**Kick-off memo: clipless downhill pedal**

Downhill riders want to be held to the pedal on rough ground and still have firm footing when a foot comes off. We need a clipless bike pedal with a full platform round the cleat catch. It is a premium product. We plan 20,000 right-hand pedals a year; a mirrored left follows.

**Fits**
- Right crank arm: 9/16 in x 20 TPI right-hand thread, 12 mm deep, tightened with an 8 mm hexagon key.
- Our two-bolt brass cleat, 26 mm over its shoulders.
- Cleat centre 50 to 65 mm from the crank face.

**Use**
- The rider clips in with either face up, stepping down or sliding the foot, without looking.
- Clipping in takes no more than 300 N under the foot.
- Twisting the heel releases the cleat at 8 to 15 N m.
- The unclipped shoe needs grip on both faces.

**Size and mass**
- Platform 85 to 110 mm long and 65 to 85 mm wide.
- No thicker than 22 mm, not counting the cleat catch or anything that bites into the sole.
- Under 280 g.

**Loads**
- 1,500 N straight down, centred on the cleat position, from a hard landing. Nothing may break, and the pedal must still spin freely.
- 500 N upward pull on the cleat.
- Daily riding by people up to 90 kg.

**Environment and service**
- Mud, rain, hose washing, sun and rock strikes. Packed mud must not stop the rider clipping in.
- The owner can clean and regrease the spindle bearings with ordinary hand tools.

**Maker**
Our partner is a bicycle-component metalworking firm. It does not work titanium and has no foundry. Assembly is by hand, and simple fixtures are acceptable.

---

**What the brief turns into**

The landing load sits 57 mm from the crank face in my layout, so the crank end sees 1,500 × 57 = 85.5 N m. Thickness is the other hard limit: spindle, bearings, hub wall and footing must all share 22 mm. The catch must accept a foot without the rider choosing a face, and mud needs a way out.

**Design decisions**

1. **A four-sided latch in an open window.** Separate sprung jaws on each face would need their pivots and springs ahead of and behind the cleat, in the space where mud should fall through. I cross two closed frames, the wings, at 90° round the spindle. Four bars make four jaws, and the whole latch rolls freely until one jaw meets the cleat. The bars sweep a 20.3 mm radius; the platform's cross bars start at 33.3 mm, leaving 13 mm for cleat and mud.

2. **Jaw size from the cleat.** Neighbouring bars stand about 23 mm apart at rest. At 16° of wing travel the gap is about 26.5 mm, so the 26 mm cleat passes before the stop. An upward pull swings the two bars above the axis towards each other, so it does not open the jaw.

3. **Steel wings.** Take 500 N at the middle of the longer outer bar: 22.6 mm clear span, 3.2 x 3 mm section with rounded edges. Bending stress lies between 400 MPa with fixed ends and 810 MPa with free ends. Even 7075 aluminium, which yields near 500 MPa, has no sure margin at this section, and thicker bars would narrow the jaws. The maker does not work titanium or cast, so the wings are 420 stainless, metal injection moulded and tempered to 34 HRC, about 1,000 MPa tensile.

4. **One spring for both directions.** A 3.2 mm wire coil surrounds the latch's sleeve. Each leg lies across a shoulder on both wings, so turning either way winds the coil tighter. It is wound 13° on fitting, which holds the wings square. With 16° of travel added, the plain formula gives 190,000 × 5.15 × 0.506 / 133 = 3,700 N mm, or 200 N at a bar. The legs also flex, so I estimate 140 N, to be tested. The free legs are bent 7° past square so that they lie flat once loaded.

5. **A sleeve separates latch from spindle.** The wings pivot on a hardened 11.94 mm sleeve, which turns in a flanged plastic bush in each hub. The spindle passes inside with about 0.5 mm of radial room. Cleat pull goes into the hubs and does not rub on the spindle. An O-ring at each end keeps mud out.

6. **A plain bush inboard and a ball bearing outboard.** A 10 x 19 mm ball bearing inboard needs a 21 mm hub with 1 mm walls, and the pads add 2.2 mm: 23.2 mm, too thick. A 10 x 14 x 10 mm plain bush keeps the hub at 16 mm. Outboard, a 6 x 13 x 5 mm bearing locates the body along the spindle. An 8 x 16 mm bearing would fit the limit, but with its larger cap thread it would raise each sole by 1.5 mm. I keep the thin hub for now; whether its highly loaded bearing can stay is open.

7. **Spindle in 42CrMo4.** The worst section in plain bending is the start of the 9.96 mm journal, 35 mm from the load: 1,500 × 35 / 97 = 541 MPa, against a yield of about 900 MPa. A 90 kg rider gives about 320 MPa there, against a fatigue limit near 500 MPa. The crank thread's relief sees 883 × 57 / 196 = 257 MPa before its 0.8 mm corners and the tightening are counted, so its fatigue life must still be worked out.

8. **A body in two halves.** In a one-piece body the sleeve's bush seats and O-ring grooves would have to be cut from inside the window, and the wound latch held there while its sleeve enters through a hub. I split the body at the latch's centre. Two M4 x 35 screws join the halves and short spigots locate them.

9. **One section for both faces.** The section repeats after half a turn about the spindle, so either face may be up. Each face has a ramp at one end. The lower one always leads, so it rides over rocks.

10. **Footing.** Sixteen M4 x 8 set screws stand 2.7 mm proud, eight to a face. Four polyurethane pads cover the hubs and carry the sole next to the cleat.

**Making 20,000 a year**

- Body halves: 6061-T6 extruded to one section, sawn, milled, bored, tapped and anodised. The openings and pad grooves come from the die.
- Spindle: cold forged with its socket, crank thread rolled, turned at relief and tip, hardened, ground on the journals, black zinc-nickel plated.
- Wings: moulded, sintered, reamed, hardened and tempered, tumbled. This asks for even walls and rounded edges. The partner has yet to say whether it moulds steel or buys the wings in.
- Spring: coiled and bent on a wire former, stress relieved, preset to a gauge, coated.
- Sleeve: turned from 420 tube, hardened, centreless ground.
- End cap: 7075-T6, turned, socket broached, anodised.
- Pads: injection moulded, with 3° draft on the sides.
- Dust seal: moulded chloroprene, because it lies in the sun.
- Bought: bushes, ball bearing, shaft seal, O-rings, M5 x 0.5 nut, body screws and grip screws.

**Putting it together**

1. Wind the spring in a fixture and seat it in the outer wing.
2. Thread in the inner wing, then push the greased sleeve through all four rings and the coil.
3. In each half, slide in the pads from the latch's side, then fit the O-ring and press in the flanged bush, which shuts the pads in.
4. Press the plain bush and shaft seal into the inboard half.
5. Close the halves over the sleeve and tighten the two screws with thread lock.
6. Seat the ball bearing, then push in the greased spindle with its dust seal.
7. Fit the nut, then the end cap, both with thread lock.
8. Screw in the sixteen grip screws to height.

**Check against the brief**

| Target | Verdict |
|---|---|
| Crank thread, 8 mm key | Met: 12 mm threaded end including its relief; 8.1 mm socket |
| Cleat centre 50–65 mm | Met: 57 mm |
| 26 mm cleat | Not shown yet: jaw opens to about 26.5 mm on nominal sizes; with only 0.5 mm to spare, tolerances of wings and stops are to be added up and entry is to be tested |
| Either face, step or slide | Met in layout: four entries; feel to be tested |
| Clip-in under 300 N | At risk: 8 N m of release asks for 140 × 8/6 = 187 N to 140 × 8/3 = 373 N at a bar; the force under the foot is to be calculated from the cleat's slopes, then tested with the stronger spring |
| Release 8–15 N m | **Missed**: estimated 3–6 N m |
| Grip on both faces | Eight screws and two pads a face; grip to be tested |
| Platform size | Met as drawn: 96 x 76.5 mm; the wider latch has 8.5 mm left to grow into, to be checked |
| Thickness 22 mm | Met: 19.4 mm |
| Mass 280 g | Met as drawn: 245 g; thicker webs, wider latch and stronger spring must share the 35 g left, to be checked |
| 1,500 N, no breakage | Spindle holds by calculation, at 541 MPa against 900 MPa yield; body **misses** on the grip screws, at about 900 N; bearing and body to be tested |
| Free spin afterwards | To be tested; see below |
| 500 N pull | Bars do not break by calculation, at up to 810 MPa against about 1,000 MPa tensile; their yield is to be established and the latch tested |
| 90 kg daily riding | Spindle holds at the journal, but fatigue at the thread relief is open; hub webs **miss** on the grip screws, close to yield at 883 N; whole pedal to be tested |
| Mud, washing, sun, rocks | To be tested |
| Bearing service | Met in layout: with a 6 mm key and an 8 mm socket wrench the body slides off and the plain bush can be regreased; the ball bearing's rubber seals lift out with a thin blade for cleaning and regreasing, to be tried on the bearing chosen |
| Premium cost, 20,000 a year | Not costed |

**Weak spots**

- The ball bearing takes 1,500 × 28 / 53.5 = 785 N in a landing. A caged bearing of this size is rated near 440 N static, so its races would dent. I call for the full-complement kind, to be proved. If none is rated for 785 N, a full-complement 8 x 16 mm bearing must replace it, in a thicker hub.
- With the landing on the grip screws instead of the pads, I estimate that the thin webs beside the hub bore begin to yield at about 900 N. A 90 kg rider alone weighs 883 N, so these webs must be thickened to hold 1,500 N without yielding and daily riding without fatigue; the section is to be worked out, and adds mass.
- The release shortfall comes from the spring: fewer than three turns fit between the rings, and the wire is already near its limit. A foot let go early can mean a fall, so the latch must widen between its rings, with bars of the same length, to take a stronger spring, worked out for 8 to 15 N m with the given cleat; clip-in force rises with it and must stay under 300 N.
- The spring's legs are also the travel stop. An unclipped rider standing or landing on the bars loads them, so their strength as stops must be calculated for 1,500 N. A spring at the tight end of its tolerance relies on presetting, so first batches must be measured for set.
- Assembling the latch needs a fixture.

**Open points**

The model that follows has none of these yet:

- Holding up release: spring and latch width, hub webs, bearing rating, spindle relief, jaw tolerances, yield of the wings' bars, spring legs as stops.

design.py (build123d, millimetres) builds the pieces and their assembly, and ends with product, the parts list, where each made piece names the folder of its shop programs.

FILE: design.py
"""Right-hand clipless downhill pedal. X is the spindle, outboard positive; the latch is centred on x = 0."""
from functools import cache
from math import atan, atan2, cos, degrees, hypot, pi, radians, sin, sqrt, tan

from build123d import *


AXIS_Z = 16
LEAD_IN = 0.3

# Body section; the underside repeats the top after half a turn about the spindle
DECK_Z, DECK_RISE = 7.7, 2.5  # height at the spindle, and degrees by which the concave deck rises
RAMP_Y, NOSE_Y, RAMP_R, NOSE_R = 39.1, 49.4, 2.5, 2
RIB_Y, RIB_PITCH, RIB_W, RIB_H, RIB_GAP_DEPTH = 23.2, 4.6, 2.8, 0.5, 0.4
GROOVE_Y, GROOVE_PITCH, GROOVE_W, GROOVE_DEPTH = 21.2, 5.2, 3.6, 0.9
FLANK = 0.6  # run of a rib's flank for each mm of its height
HUB_Z = 8
HUB_CROWN_R, HUB_EDGE_R, PAD_BED_W = 15, 0.4, 18
KEYHOLE_Y, KEYHOLE_Z, KEYHOLE_D = 8.8, 4.8, 2.8
OPENING = [(33, 6.3, 1), (14.4, 5.2, 3), (10.6, 0, 3.5), (15.2, -5.7, 4), (33, 0.3, 1.5)]

# Body plan
SIDE_X, SIDE_R = 39, 120
HUB_X, INBOARD_X, OUTBOARD_X = 17, 38.2, 34.8
NOTCH_Y, NOTCH_ANGLE, NOTCH_R, NOTCH_EDGE_R = 7.6, 38, 4.5, 3
FACET_CENTRE, FACET_R, FACET_Z, FACET_ANGLE = (-85.5, 25), 130, 9, 24  # a cone about an upright axis, with its radius at that height
LIP_Y, LIP_ANGLE, RAIL_ANGLE = 10.9, 11, 10
WINDOW_X, WINDOW_Y, WINDOW_R = 24, 33.3, 3.5
REBATE_W, REBATE_Y, REBATE_DEPTH, REBATE_LEVEL_Y = 3.6, 39, 1.3, 30  # its floor follows the deck, then runs level

# Grip pins, M4 x 8
PIN_D, PIN_L, PIN_PROUD = 4, 8, 2.7
PINS = [(7.9, 42.6), (23.7, 42.6), (7.2, -36.3), (23.7, -36.3)]  # x, y on one face of one half
M4_DRILL_D, PIN_TAP_DEPTH, PIN_DRILL_DEPTH = 3.3, 6.4, 7.5

# Joint between the halves
SCREW_Y, SCREW_Z, SCREW_D, SCREW_L, SCREW_SEAT_X = 37.6, 2.5, 4, 35, 27
SCREW_CLEAR_D, SCREW_HEAD_BORE, SCREW_TAP_DEPTH, SCREW_DRILL_DEPTH = 4.3, 7.5, 9.5, 12
SPIGOT_D, SPIGOT_L, SPIGOT_SEAT_L, SPIGOT_PLAY = 6.5, 1.5, 2, 0.08

# Hub bores, from the latch outward
BUSH_GRIP, BUSH_PLAY = 0.09, 0.08  # a bush is drawn free; pressing it in closes its bore by the grip, and the play is left
SLEEVE_D, SLEEVE_BORE, SLEEVE_PLAY, SLEEVE_END_PLAY = 12, 10, 0.06, 0.15
MOUTH_DEPTH, MOUTH_ANGLE = 0.35, 15  # a cone in each end of the sleeve clears the spindle's taper, whichever way round it is fitted
LINER_D, LINER_L, LINER_FLANGE_D, LINER_FLANGE_L = 13, 4, 17, 0.5  # flanged plain bearing 12 x 13 x 4, under each end of the sleeve
CORD_D, GLAND_D, GLAND_L = 1, 13.6, 1.3  # a closed groove behind it, for an O-ring 12 x 1 squeezed 17 %
GLAND_X = HUB_X - LINER_FLANGE_L + LINER_L
POCKET_D, POCKET_X, WEB_BORE = 12.3, 22.3, 10.5
BEARING_X = 23  # the shoulder for the bushing inboard, and for the ball bearing outboard
BUSH_BORE, BUSH_D, BUSH_L = 10, 14, 10  # plain bearing 10 x 14 x 10
SEAL_L, SEAL_GRIP = 3, 0.2  # shaft seal 10 x 14 x 3, with a rubber rim, pressed home on the bushing
BEARING_BORE, BEARING_D, BEARING_L = 6, 13, 5  # sealed ball bearing 686-2RS
INNER_RING_D, OUTER_RING_BORE = 8.2, 8.6
NUT_X = BEARING_X + BEARING_L
NUT_D, NUT_PITCH, NUT_AF, NUT_L = 5, 0.5, 8, 2.5  # thin nut M5 x 0.5; the cap's floor leaves it no room to come off

# End cap
CAP_X, CAP_CONE_D, CAP_FACE_D = 36.4, 12.8, 10.2
CAP_D, CAP_PITCH, CAP_DRILL_D, CAP_TAP_X, CAP_THREAD_X = 14, 0.75, 13.25, 29.2, 30  # M14 x 0.75
CAP_NOSE_D, CAP_ROOM_X = 12.8, 32  # the nose clamps the bearing's outer ring and is hollow for the nut
CAP_KEY, CAP_KEY_DEPTH, CAP_PILOT_D, CAP_CHIP_ROOM, CAP_SINK = 6.08, 3.5, 6.15, 0.2, 0.25  # takes a 6 mm key; ISO 4762 gives 6.02 to 6.14

# Spindle
CRANK_X, CRANK_D, CRANK_PITCH, CRANK_L = 57, 14.29, 1.27, 12  # BSC pedal thread, 9/16 in x 20 TPI, right hand
RELIEF_D, RELIEF_L, RELIEF_R = 12.6, 2, 0.8  # clears the crank's thread, so that the flange seats
KEY_AF, KEY_DEPTH = 8.1, 8  # takes an 8 mm key; ISO 4762 gives 8.025 to 8.175
FLANGE_D, FLANGE_L, NECK_D, NECK_R, NECK_X = 17.5, 1.6, 12.5, 2.5, 44.5
LAND_D, LAND_X, BLEND_X, BLEND_R = 11, 37.8, 35, 10  # the neck stays this thick under the dust seal, and blends into the journal inside the hub
JOURNAL_D, JOURNAL_X = BUSH_BORE - BUSH_PLAY / 2, 22.8
WAIST_D, WAIST_X, SHANK_D, SHANK_X = 9, 16, 7.5, 20
SEAT_D, SEAT_END_X = BEARING_BORE - 0.02, NUT_X - 0.5  # a sliding fit once plated
TIP_RELIEF_D, TIP_RELIEF_L, TIP_X = 4.3, 1, 31.7
DUST_D, DUST_L = 15.4, 2.1
DUST_COLLAR, DUST_WALL, DUST_GRIP, DUST_SQUEEZE = 1, 0.8, 1, 0.3  # stretched 10 % on the spindle, its lip pressed to the hub

# Wings
WING_ANGLE = 43  # of the outer wing to the platform
WING_TRAVEL = 16
WING_BORE, RING_R, BAR_R, BAR_T, WING_EDGE_R = 12.1, 8.9, 20.3, 3, 1.2
ARM_BLEND_R, ARM_KNEE, KNEE_R, CORNER_R = 3, 12, 8, 2.8
RING_T, RING_PLAY = 3.3, 0.25
OUTER_X = HUB_X - LINER_FLANGE_L - RING_PLAY
INNER_X = OUTER_X - RING_T - RING_PLAY
OUTER_BAR_X, OUTER_BAR_W, OUTER_ROOT_W = 14, 3.2, 12
INNER_BAR_X, INNER_BAR_W, INNER_ROOT_W = 12, 3.6, 9.6
BOSS_R, BOSS_X, BOSS_NOSE_R, BOSS_RIB_R, BOSS_RIB_SPAN = 7.2, 6.3, 0.6, 8.8, 15
LUG_R, LUG_CREST, LUG_SPAN, LUG_CREST_R = 10.3, 18, 50, 1.5  # the shoulders that carry the spring's legs: radius, and degrees from the leg
RECESS_MOUTH = 2.3  # a recess runs this far out along the shoulder, to let the leg in
STOP_R, STOP_CREST, STOP_SPAN = 10.9, 18, 42  # the inner wing's stop teeth: radius, and degrees past the end of the travel
BRACE_R, BRACE_ANGLE = 16, 60  # the outer arm widens from this radius to this angle on the ring, behind the leg's recess

# Spring
WIRE_D, COIL_R, COIL_PITCH, LEG_BEND_R = 3.2, 7.8, 3.3, 4.2
LEG_R, LEG_X = 9.2, 15.4
LEG_ANGLE = 18  # to each side of the outer wing's arm, where a leg stands only 0.4 higher in its jaw than the coil does
PRELOAD = 13  # degrees by which the coil is wound tighter on fitting
LEG_TOE = 7  # degrees by which a free leg is bent past square, so that it lies flat on both wings once the coil is wound
LEG_REACH = sqrt(LEG_R**2 - COIL_R**2)
COIL_ANGLE = 3 * 360 - 2 * LEG_ANGLE - 2 * degrees(atan2(LEG_REACH, COIL_R))
COIL_L = COIL_PITCH * COIL_ANGLE / 360
COIL_LEAD = degrees(atan(COIL_PITCH / (2 * pi * COIL_R)))

# Traction pads
PAD_W, PAD_Z, PAD_CROWN_R, PAD_DRAFT, PAD_EDGE_R = 17.2, 8.8, 45, 3, 0.4  # the sides lean by the mould's draft
BEAD_SETBACK, BEAD_LEAD = 2, 1  # a bead on each leg fills its keyhole, whose throat is only half as wide
TAB_L, TAB_Y, TAB_R = 3, 6, 1  # two tabs sit in the hub's shoulders, shut in by the flange of the sleeve's bush
TREAD_PITCH, TREAD_ROW, TREAD_L, TREAD_W, TREAD_STEP, TREAD_H = 4.1, 2.9, 2.7, 0.55, 1.05, 0.3

ALONG_X = Rot(0, 90, 0)
HALF_TURN = (Rot(0, 0, 0), Rot(180, 0, 0))
BOTTOM = (Align.CENTER, Align.CENTER, Align.MIN)
TOP = (Align.CENTER, Align.CENTER, Align.MAX)


def deck(y):
    """Height of the platform's face."""
    return DECK_Z + abs(y) * tan(radians(DECK_RISE))


def rebate_floor(y):
    return deck(min(abs(y), REBATE_LEVEL_Y)) - REBATE_DEPTH


def polar(r, angle):
    return r * cos(radians(angle)), r * sin(radians(angle))


def rounded(corners):
    """A face from corners (x, y) or (x, y, radius)."""
    with BuildSketch(mode=Mode.PRIVATE) as face:
        Polygon(*[c[:2] for c in corners], align=None)
        for x, y, r in (c for c in corners if len(c) == 3):
            fillet(face.vertices().sort_by_distance((x, y, 0))[0], r)
    return face.sketch


def turned(profile):
    """A solid of revolution about X from corners (x, radius) or (x, radius, fillet)."""
    with BuildPart(mode=Mode.PRIVATE) as solid:
        revolve(rounded(profile).faces(), Axis.X)
    return solid.part


def bore(d, x0, x1, y=0, z=0):
    return Solid.make_cylinder(d / 2, abs(x1 - x0), Plane((min(x0, x1), y, z), z_dir=(1, 0, 0)))


@cache
def body_section():
    """The extruded section of both halves: ramp, grooves, pad bed and ribs on each face, and two openings."""
    top = [(-NOSE_Y, -deck(NOSE_Y), NOSE_R), (-RAMP_Y, deck(RAMP_Y), RAMP_R)]
    run = FLANK * GROOVE_DEPTH
    for y in (GROOVE_Y + GROOVE_PITCH, GROOVE_Y):
        steps = [(y + GROOVE_W, 0), (y + GROOVE_W - run, GROOVE_DEPTH), (y + run, GROOVE_DEPTH), (y, 0)]
        top += [(-u, deck(u) - down) for u, down in steps]
    top += [(-PAD_BED_W / 2, deck(PAD_BED_W / 2)), (-PAD_BED_W / 2, KEYHOLE_Z), (PAD_BED_W / 2, KEYHOLE_Z), (PAD_BED_W / 2, deck(PAD_BED_W / 2))]
    for i in range(3):
        y, before, after = RIB_Y + i * RIB_PITCH, -RIB_GAP_DEPTH * (i > 0), -RIB_GAP_DEPTH * (i < 2)
        steps = [(y + FLANK * before, before), (y + FLANK * RIB_H, RIB_H), (y + RIB_W - FLANK * RIB_H, RIB_H), (y + RIB_W - FLANK * after, after)]
        top += [(u, deck(u) + up) for u, up in steps]
    with BuildSketch() as section:
        add(rounded(top + [(-c[0], -c[1], *c[2:]) for c in top]))
        with BuildSketch(mode=Mode.PRIVATE) as crown:
            with Locations((0, HUB_Z - HUB_CROWN_R)):
                Circle(HUB_CROWN_R)
            Rectangle(2 * KEYHOLE_Y, HUB_Z, align=(Align.CENTER, Align.MIN), mode=Mode.INTERSECT)
        with PolarLocations(0, 2):
            add(crown.sketch)
            add(rounded(OPENING), mode=Mode.SUBTRACT)
        with GridLocations(2 * KEYHOLE_Y, 2 * KEYHOLE_Z, 2, 2):
            Circle(KEYHOLE_D / 2, mode=Mode.SUBTRACT)
        fillet([v for v in section.vertices() if KEYHOLE_Y - KEYHOLE_D / 2 < abs(v.X) < KEYHOLE_Y and abs(v.Y) > KEYHOLE_Z], HUB_EDGE_R)
    return section.sketch


def side_outline(outboard):
    """Plan of a half: a long arc, flattened at the crank side and notched round the end cap."""
    with BuildSketch() as plan:
        with Locations((SIDE_X - SIDE_R, 0)):
            Circle(SIDE_R)
        Rectangle(SIDE_X + 1 if outboard else INBOARD_X, 2 * NOSE_Y + 10, align=(Align.MIN, Align.CENTER), mode=Mode.INTERSECT)
        if outboard:
            dy, dx = polar(10, NOTCH_ANGLE)
            mouth = [(OUTBOARD_X + dx, NOTCH_Y + dy), (OUTBOARD_X, NOTCH_Y, NOTCH_R)]
            add(rounded(mouth + [(x, -y, *r) for x, y, *r in mouth[::-1]]), mode=Mode.SUBTRACT)
            fillet(plan.vertices().group_by(Axis.X)[-1], NOTCH_EDGE_R)
    return plan.sketch


def window_corners(wider, far):
    """One side of a window from the hub's lip to the seam; wider moves its rail outward, far is its cross bar."""
    lip, rail = tan(radians(LIP_ANGLE)), tan(radians(RAIL_ANGLE))
    x = (WINDOW_X + wider + rail * (WINDOW_Y - LIP_Y + lip * HUB_X)) / (1 + rail * lip)
    return [(HUB_X, LIP_Y), (x, LIP_Y + lip * (x - HUB_X), WINDOW_R), (WINDOW_X + wider + rail * (WINDOW_Y - far), far, WINDOW_R), (-1, far)]


def window_outline(wider=0, far=WINDOW_Y):
    """The opening in a half; wider and far give the rebate, which reaches into the cross bar opposite the ramp."""
    return rounded([(x, -y, *r) for x, y, *r in window_corners(wider, WINDOW_Y)[::-1]] + window_corners(wider, far))


def tab_pockets():
    """Cut into the shoulders of one face of a hub, and open toward the latch."""
    with BuildPart(mode=Mode.PRIVATE) as pockets:
        with BuildSketch(Plane.XY.offset(KEYHOLE_Z)):
            with Locations([(HUB_X, s * (TAB_Y + KEYHOLE_Y) / 2) for s in (1, -1)]):
                RectangleRounded(2 * TAB_L, KEYHOLE_Y - TAB_Y, TAB_R)
        extrude(amount=HUB_Z)
    return pockets.part


def body_half(outboard):
    """What both halves share, drawn on the outboard side."""
    with BuildPart() as rebate:
        extrude(window_outline(REBATE_W, REBATE_Y).faces(), NOSE_Y / 2, dir=(0, 0, 1))
        floor = [(y, rebate_floor(y)) for y in (-NOSE_Y, -REBATE_LEVEL_Y, 0, REBATE_LEVEL_Y, NOSE_Y)]
        with BuildSketch(Plane.YZ):
            Polygon(*floor, (0, NOSE_Y), align=None)
        extrude(amount=SIDE_X, both=True, mode=Mode.INTERSECT)
    flare, reach = tan(radians(FACET_ANGLE)), 12
    facet = Pos(*FACET_CENTRE) * Cone(FACET_R + (FACET_Z + reach) * flare, FACET_R + (FACET_Z - reach) * flare, 2 * reach, rotation=(0, 0, 180), mode=Mode.PRIVATE)
    with BuildPart() as half:
        extrude((Plane.YZ * body_section()).faces(), SIDE_X, dir=(1, 0, 0))
        extrude(side_outline(outboard).faces(), reach, both=True, mode=Mode.INTERSECT)
        extrude(window_outline().faces(), reach, both=True, mode=Mode.SUBTRACT)
        add(turned([(HUB_X, 0), (GLAND_X, 0), (GLAND_X, LINER_D / 2), (HUB_X + LEAD_IN, LINER_D / 2), (HUB_X, LINER_D / 2 + LEAD_IN)]), mode=Mode.SUBTRACT)
        add(bore(GLAND_D, GLAND_X, GLAND_X + GLAND_L), mode=Mode.SUBTRACT)
        add(bore(POCKET_D, GLAND_X, POCKET_X), mode=Mode.SUBTRACT)
        add(bore(WEB_BORE, 0, SIDE_X), mode=Mode.SUBTRACT)
        for face in HALF_TURN:
            add(face * facet, mode=Mode.INTERSECT)
            add(face * rebate.part, mode=Mode.SUBTRACT)
            for d, depth in ((M4_DRILL_D, PIN_DRILL_DEPTH), (PIN_D, PIN_TAP_DEPTH)):
                with Locations([face * Pos(x, y, deck(y) - depth) for x, y in PINS]):
                    Cylinder(d / 2, reach, align=BOTTOM, mode=Mode.SUBTRACT)
            add(face * tab_pockets(), mode=Mode.SUBTRACT)
    return half.part


def make_outboard_body():
    with BuildPart() as body:
        add(body_half(outboard=True))
        add(bore(BEARING_D, BEARING_X, SIDE_X), mode=Mode.SUBTRACT)
        add(bore(CAP_DRILL_D, NUT_X, SIDE_X), mode=Mode.SUBTRACT)
        add(bore(CAP_D, CAP_TAP_X, SIDE_X), mode=Mode.SUBTRACT)
        for face in HALF_TURN:
            for d, depth in ((M4_DRILL_D, SCREW_DRILL_DEPTH), (SCREW_D, SCREW_TAP_DEPTH), (SPIGOT_D, SPIGOT_SEAT_L)):
                add(face * bore(d, 0, depth, SCREW_Y, SCREW_Z), mode=Mode.SUBTRACT)
    return body.part


def make_inboard_body():
    r = (SPIGOT_D - SPIGOT_PLAY) / 2
    spigot = turned([(0, 0), (SPIGOT_L, 0), (SPIGOT_L, r - LEAD_IN), (SPIGOT_L - LEAD_IN, r), (0, r)])
    with BuildPart() as body:
        add(body_half(outboard=False).mirror(Plane.YZ))
        add(bore(BUSH_D, -BEARING_X, -SIDE_X), mode=Mode.SUBTRACT)
        for face in HALF_TURN:
            add(face * Pos(0, SCREW_Y, SCREW_Z) * spigot)
            add(face * bore(SCREW_CLEAR_D, SPIGOT_L, -SIDE_X, SCREW_Y, SCREW_Z), mode=Mode.SUBTRACT)
            add(face * bore(SCREW_HEAD_BORE, -SCREW_SEAT_X, -SIDE_X, SCREW_Y, SCREW_Z), mode=Mode.SUBTRACT)
    return body.part


def spindle_profile():
    """From the crank end to the tip."""
    end, neck, thread = -CRANK_X - CRANK_L, -CRANK_X + FLANGE_L, SEAT_END_X + TIP_RELIEF_L
    return [(end, 0), (end, CRANK_D / 2 - 0.9), (end + 0.9, CRANK_D / 2), (-CRANK_X - RELIEF_L, CRANK_D / 2), (-CRANK_X - RELIEF_L, RELIEF_D / 2, RELIEF_R),
            (-CRANK_X, RELIEF_D / 2, RELIEF_R), (-CRANK_X, FLANGE_D / 2, 0.4), (neck, FLANGE_D / 2, 0.8), (neck + 1.2, NECK_D / 2, NECK_R),
            (-NECK_X, LAND_D / 2, BLEND_R), (-LAND_X, LAND_D / 2), (-BLEND_X, JOURNAL_D / 2, BLEND_R), (-JOURNAL_X, JOURNAL_D / 2), (-JOURNAL_X + 2, WAIST_D / 2),
            (WAIST_X, WAIST_D / 2), (SHANK_X, SHANK_D / 2), (BEARING_X, SHANK_D / 2), (BEARING_X, SEAT_D / 2), (SEAT_END_X - 0.1, SEAT_D / 2), (SEAT_END_X, SEAT_D / 2 - 0.1),
            (SEAT_END_X, TIP_RELIEF_D / 2), (thread, TIP_RELIEF_D / 2), (thread, NUT_D / 2), (TIP_X - LEAD_IN, NUT_D / 2), (TIP_X, NUT_D / 2 - LEAD_IN), (TIP_X, 0)]


def make_spindle():
    with BuildPart() as spindle:
        add(turned(spindle_profile()))
        with BuildSketch(Plane.YZ.offset(-CRANK_X - CRANK_L)):
            RegularPolygon(KEY_AF / 2, 6, major_radius=False)
        extrude(amount=KEY_DEPTH, mode=Mode.SUBTRACT)
    return spindle.part

def wing(ring_x, bar_x, bar_w, root_w, legs_at, boss=False):
    """A closed frame of two rings and two bars along X. The spring's legs lie to each side of the angle legs_at."""
    outside = [(ring_x, ARM_KNEE, KNEE_R), (bar_x, BAR_R, CORNER_R)]
    inside = [(ring_x - RING_T, ARM_KNEE, KNEE_R - BAR_T), (bar_x + 0.6 - RING_T, BAR_R - BAR_T, 0.6)]
    with BuildPart() as frame:
        with BuildSketch():
            for quarter, mode in ((outside, Mode.ADD), (inside, Mode.SUBTRACT)):
                half = quarter + [(-x, y, r) for x, y, r in quarter[::-1]]
                add(rounded(half + [(-x, -y, r) for x, y, r in half]), mode=mode)
        extrude(amount=BAR_R, both=True)
        with BuildPart(mode=Mode.INTERSECT):
            for s in (1, -1):
                with BuildSketch(Plane.YZ) as side:
                    tip, knee = (root_w / 2 - (root_w - bar_w) / 2 * r / (BAR_R - BAR_T / 2) for r in (BAR_R + 1, BRACE_R))
                    brace = [] if boss else [(-BRACE_R, -s * knee, KNEE_R), polar(RING_R - 0.1, legs_at + s * BRACE_ANGLE)]
                    arms = [(BAR_R + 1, -s * tip), (BAR_R + 1, s * tip), (0, s * root_w / 2), (-BAR_R - 1, s * tip), (-BAR_R - 1, -s * tip), *brace, (0, -s * root_w / 2)]
                    add(rounded(arms[::s]))
                    Circle(RING_R)
                    fillet([v for v in side.vertices() if abs(hypot(v.X, v.Y) - RING_R) < 0.01 and abs(v.Y) > 1], ARM_BLEND_R)
                extrude(amount=s * HUB_X)
        fillet(frame.edges(), WING_EDGE_R)
        for s in (1, -1):
            leg = legs_at - s * LEG_ANGLE
            with BuildPart(mode=Mode.PRIVATE) as lug:
                with BuildSketch(Plane.YZ.offset(s * (ring_x - RING_T / 2))):
                    crest, tail = polar(LUG_R, leg - s * LUG_CREST), polar(RING_R - 1, leg - s * LUG_SPAN)
                    end = leg + s * WING_TRAVEL
                    stop = [polar(RING_R - 1, end + s * STOP_SPAN), (*polar(STOP_R, end + s * STOP_CREST), LUG_CREST_R)] if boss else []
                    add(rounded([(0, 0), *stop, polar(LUG_R, leg), (*crest, LUG_CREST_R), tail][::-s]))
                extrude(amount=RING_T / 2 - 0.1, both=True)
                fillet(lug.edges().filter_by(Axis.X, reverse=True), 0.6)
            add(lug.part)
            if boss:
                add(turned([(s * BOSS_X, 0), (s * BOSS_X, BOSS_R, BOSS_NOSE_R), (s * (ring_x - 1), BOSS_R), (s * (ring_x - 1), 0)][::-s]))
                with BuildSketch(Plane.YZ.offset(s * (BOSS_X + BOSS_NOSE_R + 0.1))):
                    add(rounded([(0, 0), polar(BOSS_R - 0.1, legs_at + 180 - BOSS_RIB_SPAN), (*polar(BOSS_RIB_R, legs_at + 180), 1.2), polar(BOSS_R - 0.1, legs_at + 180 + BOSS_RIB_SPAN)]))
                extrude(amount=s * RING_T)
            extrude((Plane.YZ * leg_recess(leg, s)).faces(), HUB_X, dir=(s, 0, 0), mode=Mode.SUBTRACT)
        add(bore(WING_BORE, -HUB_X, HUB_X), mode=Mode.SUBTRACT)
    return frame.part

def leg_recess(leg, way):
    """Room for one leg of the spring: it rests on the shoulder at one end, and the other end stops the wing."""
    with BuildSketch(mode=Mode.PRIVATE) as recess:
        with BuildLine():
            near = CenterArc((0, 0), LEG_R - 0.2, leg, way * WING_TRAVEL)
            Polyline(near @ 0, polar(LEG_R + RECESS_MOUTH, leg), polar(LEG_R + 0.3, leg + way * WING_TRAVEL), near @ 1)
        make_face()
        offset(amount=WIRE_D / 2)
    return recess.sketch


def make_outer_wing():
    return wing(OUTER_X, OUTER_BAR_X, OUTER_BAR_W, OUTER_ROOT_W, legs_at=180)


def make_inner_wing():
    return wing(INNER_X, INNER_BAR_X, INNER_BAR_W, INNER_ROOT_W, legs_at=90, boss=True)


def spring_path():
    """The wire's centre line from the inboard leg's tip: leg, bend, tangent, coil, tangent, bend, leg."""
    tangent = (LEG_REACH - LEG_BEND_R * (1 - sin(radians(COIL_LEAD)))) / cos(radians(COIL_LEAD))
    with BuildLine() as path:
        coil = Helix(COIL_PITCH, COIL_L, COIL_R, (0, 0, -COIL_L / 2), mode=Mode.PRIVATE).rotate(Axis.Z, -COIL_ANGLE / 2)
        add(coil)
        for end, s in ((0, -1), (1, 1)):
            way = s * (coil % end)
            run = Line(coil @ end, coil @ end + tangent * way)
            corner = run @ 1 + way * LEG_BEND_R * tan(radians(45 - COIL_LEAD / 2))
            bend = TangentArc(run @ 1, corner + (0, 0, s * (corner - run @ 1).length), tangent=way)
            Line(bend @ 1, (corner.X, corner.Y, s * LEG_X))
    return Wire(path.edges()).rotate(Axis.Z, 90).rotate(Axis.Y, 90)


def make_spring():
    """Drawn on the axis; under load it leans on the sleeve by about 3 degrees"""
    path = spring_path()
    with BuildPart() as spring:
        with BuildSketch(Plane(path @ 0, z_dir=path % 0)):
            Circle(WIRE_D / 2)
        sweep(path=path)
    return spring.part


def make_sleeve():
    end, r, mouth_l = POCKET_X - SLEEVE_END_PLAY, SLEEVE_BORE / 2, MOUTH_DEPTH / tan(radians(MOUTH_ANGLE))
    with BuildPart() as sleeve:
        with BuildSketch(Plane.YZ):
            Circle((SLEEVE_D - SLEEVE_PLAY) / 2)
        extrude(amount=end, both=True)
        chamfer(sleeve.edges().filter_by(GeomType.CIRCLE), LEAD_IN)
        add(turned([(-end, 0), (end, 0), (end, r + MOUTH_DEPTH), (end - mouth_l, r), (mouth_l - end, r), (-end, r + MOUTH_DEPTH)]), mode=Mode.SUBTRACT)
    return sleeve.part


def make_end_cap():
    with BuildPart() as cap:
        add(turned([(NUT_X, WEB_BORE / 2), (CAP_ROOM_X, WEB_BORE / 2), (CAP_ROOM_X, 0), (CAP_X, 0), (CAP_X, CAP_FACE_D / 2), (OUTBOARD_X, CAP_CONE_D / 2),
                    (OUTBOARD_X - 0.6, CAP_D / 2), (CAP_THREAD_X + 0.6, CAP_D / 2), (CAP_THREAD_X, CAP_NOSE_D / 2), (NUT_X, CAP_NOSE_D / 2)]))
        with BuildSketch(Plane.YZ.offset(CAP_X)):
            RegularPolygon(CAP_KEY / 2, 6, major_radius=False)
        extrude(amount=-CAP_KEY_DEPTH, mode=Mode.SUBTRACT)
        add(bore(CAP_PILOT_D, CAP_X - CAP_KEY_DEPTH - CAP_CHIP_ROOM, CAP_X), mode=Mode.SUBTRACT)
        add(turned([(CAP_X - CAP_KEY / 2, 0), (CAP_X, 0), (CAP_X, CAP_KEY / 2 + CAP_SINK), (CAP_X - CAP_KEY / 2, CAP_SINK)]), mode=Mode.SUBTRACT)
    return cap.part


def tread(length, columns):
    """Chequer-plate ribs in threes; the rows between end in a short rib and a dot."""
    with BuildSketch(mode=Mode.PRIVATE) as ribs:
        for row in range(-2, 3):
            odd = row % 2
            with Locations([Location(p.position + (length / 2, row * TREAD_ROW), -45 if odd else 45) for p in GridLocations(TREAD_PITCH, 0, columns - odd, 1).locations]):
                with GridLocations(0, TREAD_STEP, 1, 3):
                    SlotOverall(TREAD_L, TREAD_W)
            for s in (1, -1) * odd:
                x = length / 2 + s * (columns * TREAD_PITCH / 2 - 0.9)
                with Locations((x, row * TREAD_ROW - s * 0.6)):
                    SlotOverall(TREAD_L / 2, TREAD_W, rotation=-45)
                with Locations((x, row * TREAD_ROW + s * 0.8)):
                    Circle(TREAD_W / 2)
    return ribs.sketch


def pad(length, columns):
    """Slides over a hub from the latch's side; x = 0 is the end next to the latch."""
    r, nose = KEYHOLE_D / 2, length - BEAD_SETBACK
    bead = turned([(BEAD_SETBACK, 0), (nose, 0), (nose, r - LEAD_IN), (nose - BEAD_LEAD, r), (BEAD_SETBACK, r)])
    with BuildPart(mode=Mode.PRIVATE) as hub:
        extrude((Plane.YZ * body_section()).faces(), length, dir=(1, 0, 0))
        add(Pos(-HUB_X) * tab_pockets(), mode=Mode.SUBTRACT)
    with BuildPart() as part:
        with BuildSketch(Plane.XY.offset(KEYHOLE_Z)) as foot:
            Rectangle(length, PAD_W, align=(Align.MIN, Align.CENTER))
        extrude(amount=PAD_Z, taper=PAD_DRAFT)
        extrude(foot.faces()[0].moved(Pos(Z=KEYHOLE_Z)), -1)
        add(bore(2 * PAD_CROWN_R, 0, length, z=PAD_Z - PAD_CROWN_R), mode=Mode.INTERSECT)
        fillet(part.faces().sort_by(Axis.Z)[-1].edges(), PAD_EDGE_R)
        with BuildPart():
            extrude(tread(length, columns).moved(Pos(Z=PAD_Z - 1)).faces(), 2, dir=(0, 0, 1))
            add(bore(2 * (PAD_CROWN_R + TREAD_H), 0, length, z=PAD_Z - PAD_CROWN_R), mode=Mode.INTERSECT)
        add(hub.part, mode=Mode.SUBTRACT)
        with Locations([(0, s * KEYHOLE_Y, KEYHOLE_Z) for s in (1, -1)]):
            add(bead)
    return part.part


def make_inboard_pad():
    return pad(INBOARD_X - HUB_X, 5)


def make_outboard_pad():
    return pad(OUTBOARD_X - HUB_X, 4)


def make_dust_seal():
    """A collar grips the spindle; a web presses the lip to the hub's end face at x = 0."""
    r, inner = DUST_D / 2, (LAND_D - DUST_GRIP) / 2
    with BuildPart() as seal:
        add(turned([(-DUST_L, inner), (-0.4, inner), (-0.4, inner + DUST_COLLAR), (DUST_WALL - DUST_L, inner + DUST_COLLAR + 0.1), (DUST_WALL - DUST_L, r - DUST_WALL - 0.1),
                    (DUST_SQUEEZE, r - 0.45), (DUST_SQUEEZE, r), (-DUST_L, r)]))
    return seal.part


def make_bushing():
    with BuildPart() as bushing:
        add(bore(BUSH_D + BUSH_GRIP, -BUSH_L, 0))
        add(bore(JOURNAL_D + BUSH_PLAY + BUSH_GRIP, -BUSH_L, 0), mode=Mode.SUBTRACT)
    return bushing.part


def make_sleeve_bush():
    """Its flange lies on the hub's inner face at x = 0, and takes the wings' side thrust."""
    with BuildPart() as bush:
        add(bore(LINER_FLANGE_D, -LINER_FLANGE_L, 0))
        add(bore(LINER_D + BUSH_GRIP, 0, LINER_L - LINER_FLANGE_L))
        add(bore(SLEEVE_D - SLEEVE_PLAY + BUSH_PLAY + BUSH_GRIP, -LINER_L, LINER_L), mode=Mode.SUBTRACT)
    return bush.part


def make_shaft_seal():
    r = (BUSH_D + SEAL_GRIP) / 2
    with BuildPart() as seal:
        add(turned([(-SEAL_L, r), (-SEAL_L, BUSH_BORE / 2 + 0.5), (-1, JOURNAL_D / 2), (-0.6, JOURNAL_D / 2), (-2, r - 0.9), (0, r - 0.9), (0, r)]))
    return seal.part


def make_o_ring():
    with BuildPart() as ring:
        Torus((SLEEVE_D + CORD_D) / 2, CORD_D / 2)
    return ring.part


def make_ring(bore_d, outside_d):
    with BuildPart() as ring:
        Cylinder(outside_d / 2, BEARING_L, align=BOTTOM)
        Hole(bore_d / 2)
    return ring.part


def make_nut():
    with BuildPart() as nut:
        with BuildSketch():
            RegularPolygon(NUT_AF / 2, 6, major_radius=False)
        extrude(amount=NUT_L)
        flare = NUT_L / tan(radians(30))
        for radii in ((NUT_AF / 2 - 0.2, NUT_AF / 2 + flare), (NUT_AF / 2 + flare, NUT_AF / 2 - 0.2)):
            Cone(*radii, NUT_L, align=BOTTOM, mode=Mode.INTERSECT)
        Hole(NUT_D / 2)
    return nut.part


def make_body_screw():
    with BuildPart() as screw:
        Cylinder(SCREW_D / 2, SCREW_L, align=TOP)
        Cylinder(3.5, 4, align=BOTTOM)
        with BuildSketch(Plane.XY.offset(4)):
            RegularPolygon(1.5, 6, major_radius=False)
        extrude(amount=-2.2, mode=Mode.SUBTRACT)
    return screw.part


def make_grip_pin():
    with BuildPart() as pin:
        Cylinder(PIN_D / 2, PIN_L, align=TOP)
        chamfer(pin.edges().filter_by(GeomType.CIRCLE), 0.4)
        with BuildSketch():
            RegularPolygon(1, 6, major_radius=False)
        extrude(amount=-2.5, mode=Mode.SUBTRACT)
    return pin.part


if __name__ == "__main__":
    axis = Pos(0, 0, AXIS_Z)
    latch = axis * Rot(WING_ANGLE, 0, 0)
    faces, hubs = [axis * face for face in HALF_TURN], (axis * Rot(0, 0, 180), axis)
    pin, screw, inboard_pad, outboard_pad = make_grip_pin(), make_body_screw(), make_inboard_pad(), make_outboard_pad()
    assembly = Compound(children=[
        axis * make_spindle(),  # Spindle-1
        axis * make_inboard_body(),  # Inboard body-1
        axis * make_outboard_body(),  # Outboard body-1
        *[face * Pos(-SCREW_SEAT_X, SCREW_Y, SCREW_Z) * Rot(0, -90, 0) * screw for face in faces],  # Body screw, thread lock
        latch * make_sleeve(),  # Sleeve-1
        latch * make_outer_wing(),  # Outer wing-1
        latch * Rot(90, 0, 0) * make_inner_wing(),  # Inner wing-1
        latch * make_spring(),  # Spring-1
        *[hub * Pos(HUB_X, 0, 0) * make_sleeve_bush() for hub in hubs],  # Sleeve bush
        *[hub * Pos(GLAND_X + GLAND_L / 2, 0, 0) * ALONG_X * make_o_ring() for hub in hubs],  # O-ring
        axis * Pos(-BEARING_X, 0, 0) * make_bushing(),  # Bushing-1
        axis * Pos(-BEARING_X - BUSH_L, 0, 0) * make_shaft_seal(),  # Shaft seal-1
        axis * Pos(-INBOARD_X, 0, 0) * make_dust_seal(),  # Dust seal-1
        axis * Pos(BEARING_X, 0, 0) * ALONG_X * make_ring(BEARING_BORE, INNER_RING_D),  # Bearing inner ring-1
        axis * Pos(BEARING_X, 0, 0) * ALONG_X * make_ring(OUTER_RING_BORE, BEARING_D),  # Bearing outer ring-1
        axis * Pos(NUT_X, 0, 0) * ALONG_X * make_nut(),  # Lock nut, thread lock-1
        axis * Rot(30, 0, 0) * make_end_cap(),  # End cap-1
        *[face * Rot(0, 0, 180) * Pos(HUB_X, 0, 0) * inboard_pad for face in faces],  # Inboard pad
        *[face * Pos(HUB_X, 0, 0) * outboard_pad for face in faces],  # Outboard pad
        *[face * Pos(s * x, y, deck(y) + PIN_PROUD) * pin for face in faces for s in (1, -1) for x, y in PINS],  # Grip pin, thread lock
    ])

    def moves(*steps):
        return [list(Vector(step).rotate(Axis.X, WING_ANGLE)) for step in steps]

    centre, along = [0, 0, AXIS_Z], [1, 0, 0]
    pins = [f"Grip pin, thread lock-{i + 1}" for i in range(4 * len(PINS))]
    screws = ["Body screw, thread lock-1", "Body screw, thread lock-2"]
    pads = ["Inboard pad-1", "Outboard pad-1", "Inboard pad-2", "Outboard pad-2"]
    tips = [[s * LEG_X, y, AXIS_Z + z] for s in (-1, 1) for y, z in [polar(LEG_R, WING_ANGLE + 180 - s * LEG_ANGLE)]]
    cleat_bar = Vector(polar(BAR_R - BAR_T / 2, WING_ANGLE + 90)) + (0, AXIS_Z)
    product = {
        "name": "Clipless downhill bicycle pedal",
        "yearly": 20000,
        "pieces": {
            "Spindle": {"folder": "spindle", "material": "alloy steel 42CrMo4", "finish": "blackened steel",
                        "threads": [{"male": True, "d": NUT_D, "pitch": NUT_PITCH, "from": [TIP_X, 0, 0], "to": [SEAT_END_X + TIP_RELIEF_L, 0, 0]},
                                    {"male": True, "d": CRANK_D, "pitch": CRANK_PITCH, "from": [-CRANK_X - CRANK_L, 0, 0], "to": [-CRANK_X - RELIEF_L, 0, 0]}]},
            "Inboard body": {"folder": "inboard_body", "material": "aluminium 6061-T6", "finish": "black anodised"},
            "Outboard body": {"folder": "outboard_body", "material": "aluminium 6061-T6", "finish": "black anodised",
                              "threads": [{"male": False, "d": CAP_D, "pitch": CAP_PITCH, "from": [OUTBOARD_X, 0, 0], "to": [CAP_TAP_X, 0, 0]}]},
            "Sleeve": {"folder": "sleeve", "material": "stainless steel 420", "finish": "stainless steel"},
            "Outer wing": {"folder": "outer_wing", "material": "stainless steel 420", "finish": "titanium"},
            "Inner wing": {"folder": "inner_wing", "material": "stainless steel 420", "finish": "titanium"},
            "Spring": {"folder": "spring", "material": "stainless spring steel 301", "finish": "gold"},
            "End cap": {"folder": "end_cap", "material": "aluminium 7075-T6", "finish": "black anodised",
                        "threads": [{"male": True, "d": CAP_D, "pitch": CAP_PITCH, "from": [CAP_THREAD_X, 0, 0], "to": [OUTBOARD_X, 0, 0]}]},
            "Inboard pad": {"folder": "inboard_pad", "material": "TPU", "finish": "black plastic"},
            "Outboard pad": {"folder": "outboard_pad", "material": "TPU", "finish": "black plastic"},
            # Chloroprene, because this seal lies in the sun
            "Dust seal": {"folder": "dust_seal", "material": "rubber CR", "finish": "black rubber"},
            "Bushing": {"bought": "polymer plain bearing 10x14x10", "material": "acetal (POM)", "finish": "grey plastic"},
            "Sleeve bush": {"bought": "flanged polymer plain bearing 12x13x4", "material": "acetal (POM)", "finish": "black plastic"},
            "Shaft seal": {"bought": "shaft seal 10x14x3 NBR", "material": "rubber NBR", "finish": "black rubber"},
            "O-ring": {"bought": f"ORING {SLEEVE_D}x{CORD_D}", "material": "rubber NBR", "finish": "black rubber"},
            # One sealed bearing of the full-complement kind, drawn as its two rings without balls and seals
            "Bearing inner ring": {"bought": "BEARING 686"},
            "Bearing outer ring": {"bought": "BEARING 686"},
            "Lock nut, thread lock": {"bought": f"ISO4035 M{NUT_D}x{NUT_PITCH}", "finish": "stainless steel"},
            "Body screw, thread lock": {"bought": f"ISO4762 M{SCREW_D}x{SCREW_L}", "finish": "stainless steel"},
            "Grip pin, thread lock": {"bought": f"ISO4026 M{PIN_D}x{PIN_L}", "finish": "blackened steel"},
        },
        "bodies": {
            "spindle": ["Spindle-1", "Dust seal-1", "Bearing inner ring-1", "Lock nut, thread lock-1"],
            "platform": ["Inboard body-1", "Outboard body-1", "Bushing-1", "Shaft seal-1", "Sleeve bush-1", "Sleeve bush-2", "O-ring-1", "O-ring-2",
                         "Bearing outer ring-1", "End cap-1", *screws, *pads, *pins],
            # The wound spring binds coil and wings to the sleeve, so the whole latch rolls in the two bushes; the spring follows either wing
            "outer wing": ["Outer wing-1", "Sleeve-1", "Spring-1"],
            "inner wing": ["Inner wing-1"],
        },
        "joins": [["Bushing-1", "Inboard body-1", "press"], ["Shaft seal-1", "Inboard body-1", "press"], ["Dust seal-1", "Spindle-1", "press"],
                  ["Sleeve bush-1", "Inboard body-1", "press"], ["Sleeve bush-2", "Outboard body-1", "press"]],
        "joints": [
            {"name": "spin", "type": "hinge", "on": "spindle", "moves": "platform", "at": centre, "axis": along},
            {"name": "roll", "type": "hinge", "on": "platform", "moves": "outer wing", "at": centre, "axis": along},
            {"name": "open", "type": "hinge", "on": "outer wing", "moves": "inner wing", "at": centre, "axis": along, "range": [-WING_TRAVEL, WING_TRAVEL]},
        ],
        # At either end one leg meets a stop of the inner wing, and the other leg the end of the outer wing's recess
        "stops": [{"joint": "open", "at": s * WING_TRAVEL, "between": ["Inner wing-1", "Spring-1"]} for s in (1, -1)],
        # Each leg lies on a shoulder of both wings, so that either way of turning winds the coil tighter
        "springs": [{"copy": "Spring-1", "from": ["outer wing", tips[0]], "to": ["inner wing", tips[1]], "window": True}],
        "order": [
            {"group": "latch", "steps": [
                {"put": ["Outer wing-1"]},
                {"put": ["Spring-1"], "path": moves((3.5, 0, 0), (0, -1.8, 0.5), (0, -1, 2.2), (0, 0, 35))},  # wound up in a fixture, which holds it until both wings and the sleeve are in
                {"put": ["Inner wing-1"], "path": moves((0, 2, 0), (0, 3, 5.5), (0, 4.9, 5.9), (0, 1.8, 4.6), (0, 0, 30))},  # one bar passes between coil and outer bar
                {"put": ["Sleeve-1"], "from": [1, 0, 0], "travel": 45}]},  # greased
            {"group": "outboard half", "steps": [
                {"put": ["Outboard body-1"]},
                {"put": pads[1::2], "from": [-1, 0, 0], "travel": 25},
                {"put": ["O-ring-2"], "from": [-1, 0, 0], "travel": 10},
                {"put": ["Sleeve bush-2"], "from": [-1, 0, 0], "travel": 10}]},
            {"put": ["Inboard body-1"]},
            {"put": pads[::2], "from": [1, 0, 0], "travel": 25},
            {"put": ["O-ring-1"], "from": [1, 0, 0], "travel": 10},
            {"put": ["Sleeve bush-1"], "from": [1, 0, 0], "travel": 10},
            {"put": ["Bushing-1"], "from": [-1, 0, 0], "travel": 20},
            {"put": ["Shaft seal-1"], "from": [-1, 0, 0], "travel": 10},
            {"put": ["@latch"], "from": [1, 0, 0], "travel": 30},
            {"put": ["@outboard half"], "from": [1, 0, 0], "travel": 30},
            {"put": screws, "from": [-1, 0, 0], "travel": 50},
            {"group": "axle", "steps": [{"put": ["Spindle-1"]}, {"put": ["Dust seal-1"], "from": [1, 0, 0], "travel": 80}]},
            {"put": ["Bearing inner ring-1", "Bearing outer ring-1"], "from": [1, 0, 0], "travel": 20},
            {"put": ["@axle"], "from": [-1, 0, 0], "travel": 75},  # greased
            {"put": ["Lock nut, thread lock-1"], "from": [1, 0, 0], "travel": 15},
            {"put": ["End cap-1"], "from": [1, 0, 0], "travel": 15},  # 3 N m, with low-strength thread lock, which also seals it
            {"put": pins[:8], "from": [0, 0, 1], "travel": 15},
            {"put": pins[8:], "from": [0, 0, -1], "travel": 15},
        ],
        "show": [{"move": {"roll": 90}, "seconds": 1}, {"move": {"open": WING_TRAVEL}, "seconds": 0.7}, {"move": {"open": 0}, "seconds": 0.3},
                 {"move": {"open": -WING_TRAVEL}, "seconds": 0.7}, {"move": {"open": 0}, "seconds": 0.3}, {"move": {"spin": 360}, "seconds": 3}],
        "carries": [{"on": pads[:2], "newtons": 1500}],
        "stands": False, "mounted": ["Spindle-1"], "part_of": "bicycle",

        "spec": {"use": "bicycle, outdoor", "grams": 245, "mates": [["Spindle-1", "9/16-20"]],
                 # The foot works the wings through the shoe's cleat, which is no piece of the pedal
                 "work": [{"drive": "open", "by": "foot", "out": "open", "travel": 2 * WING_TRAVEL}],
                 "loads": [{"on": "Inner wing-1", "newtons": 500, "way": [0, 0, 1], "at": [0, cleat_bar.X, cleat_bar.Y]}]},
    }
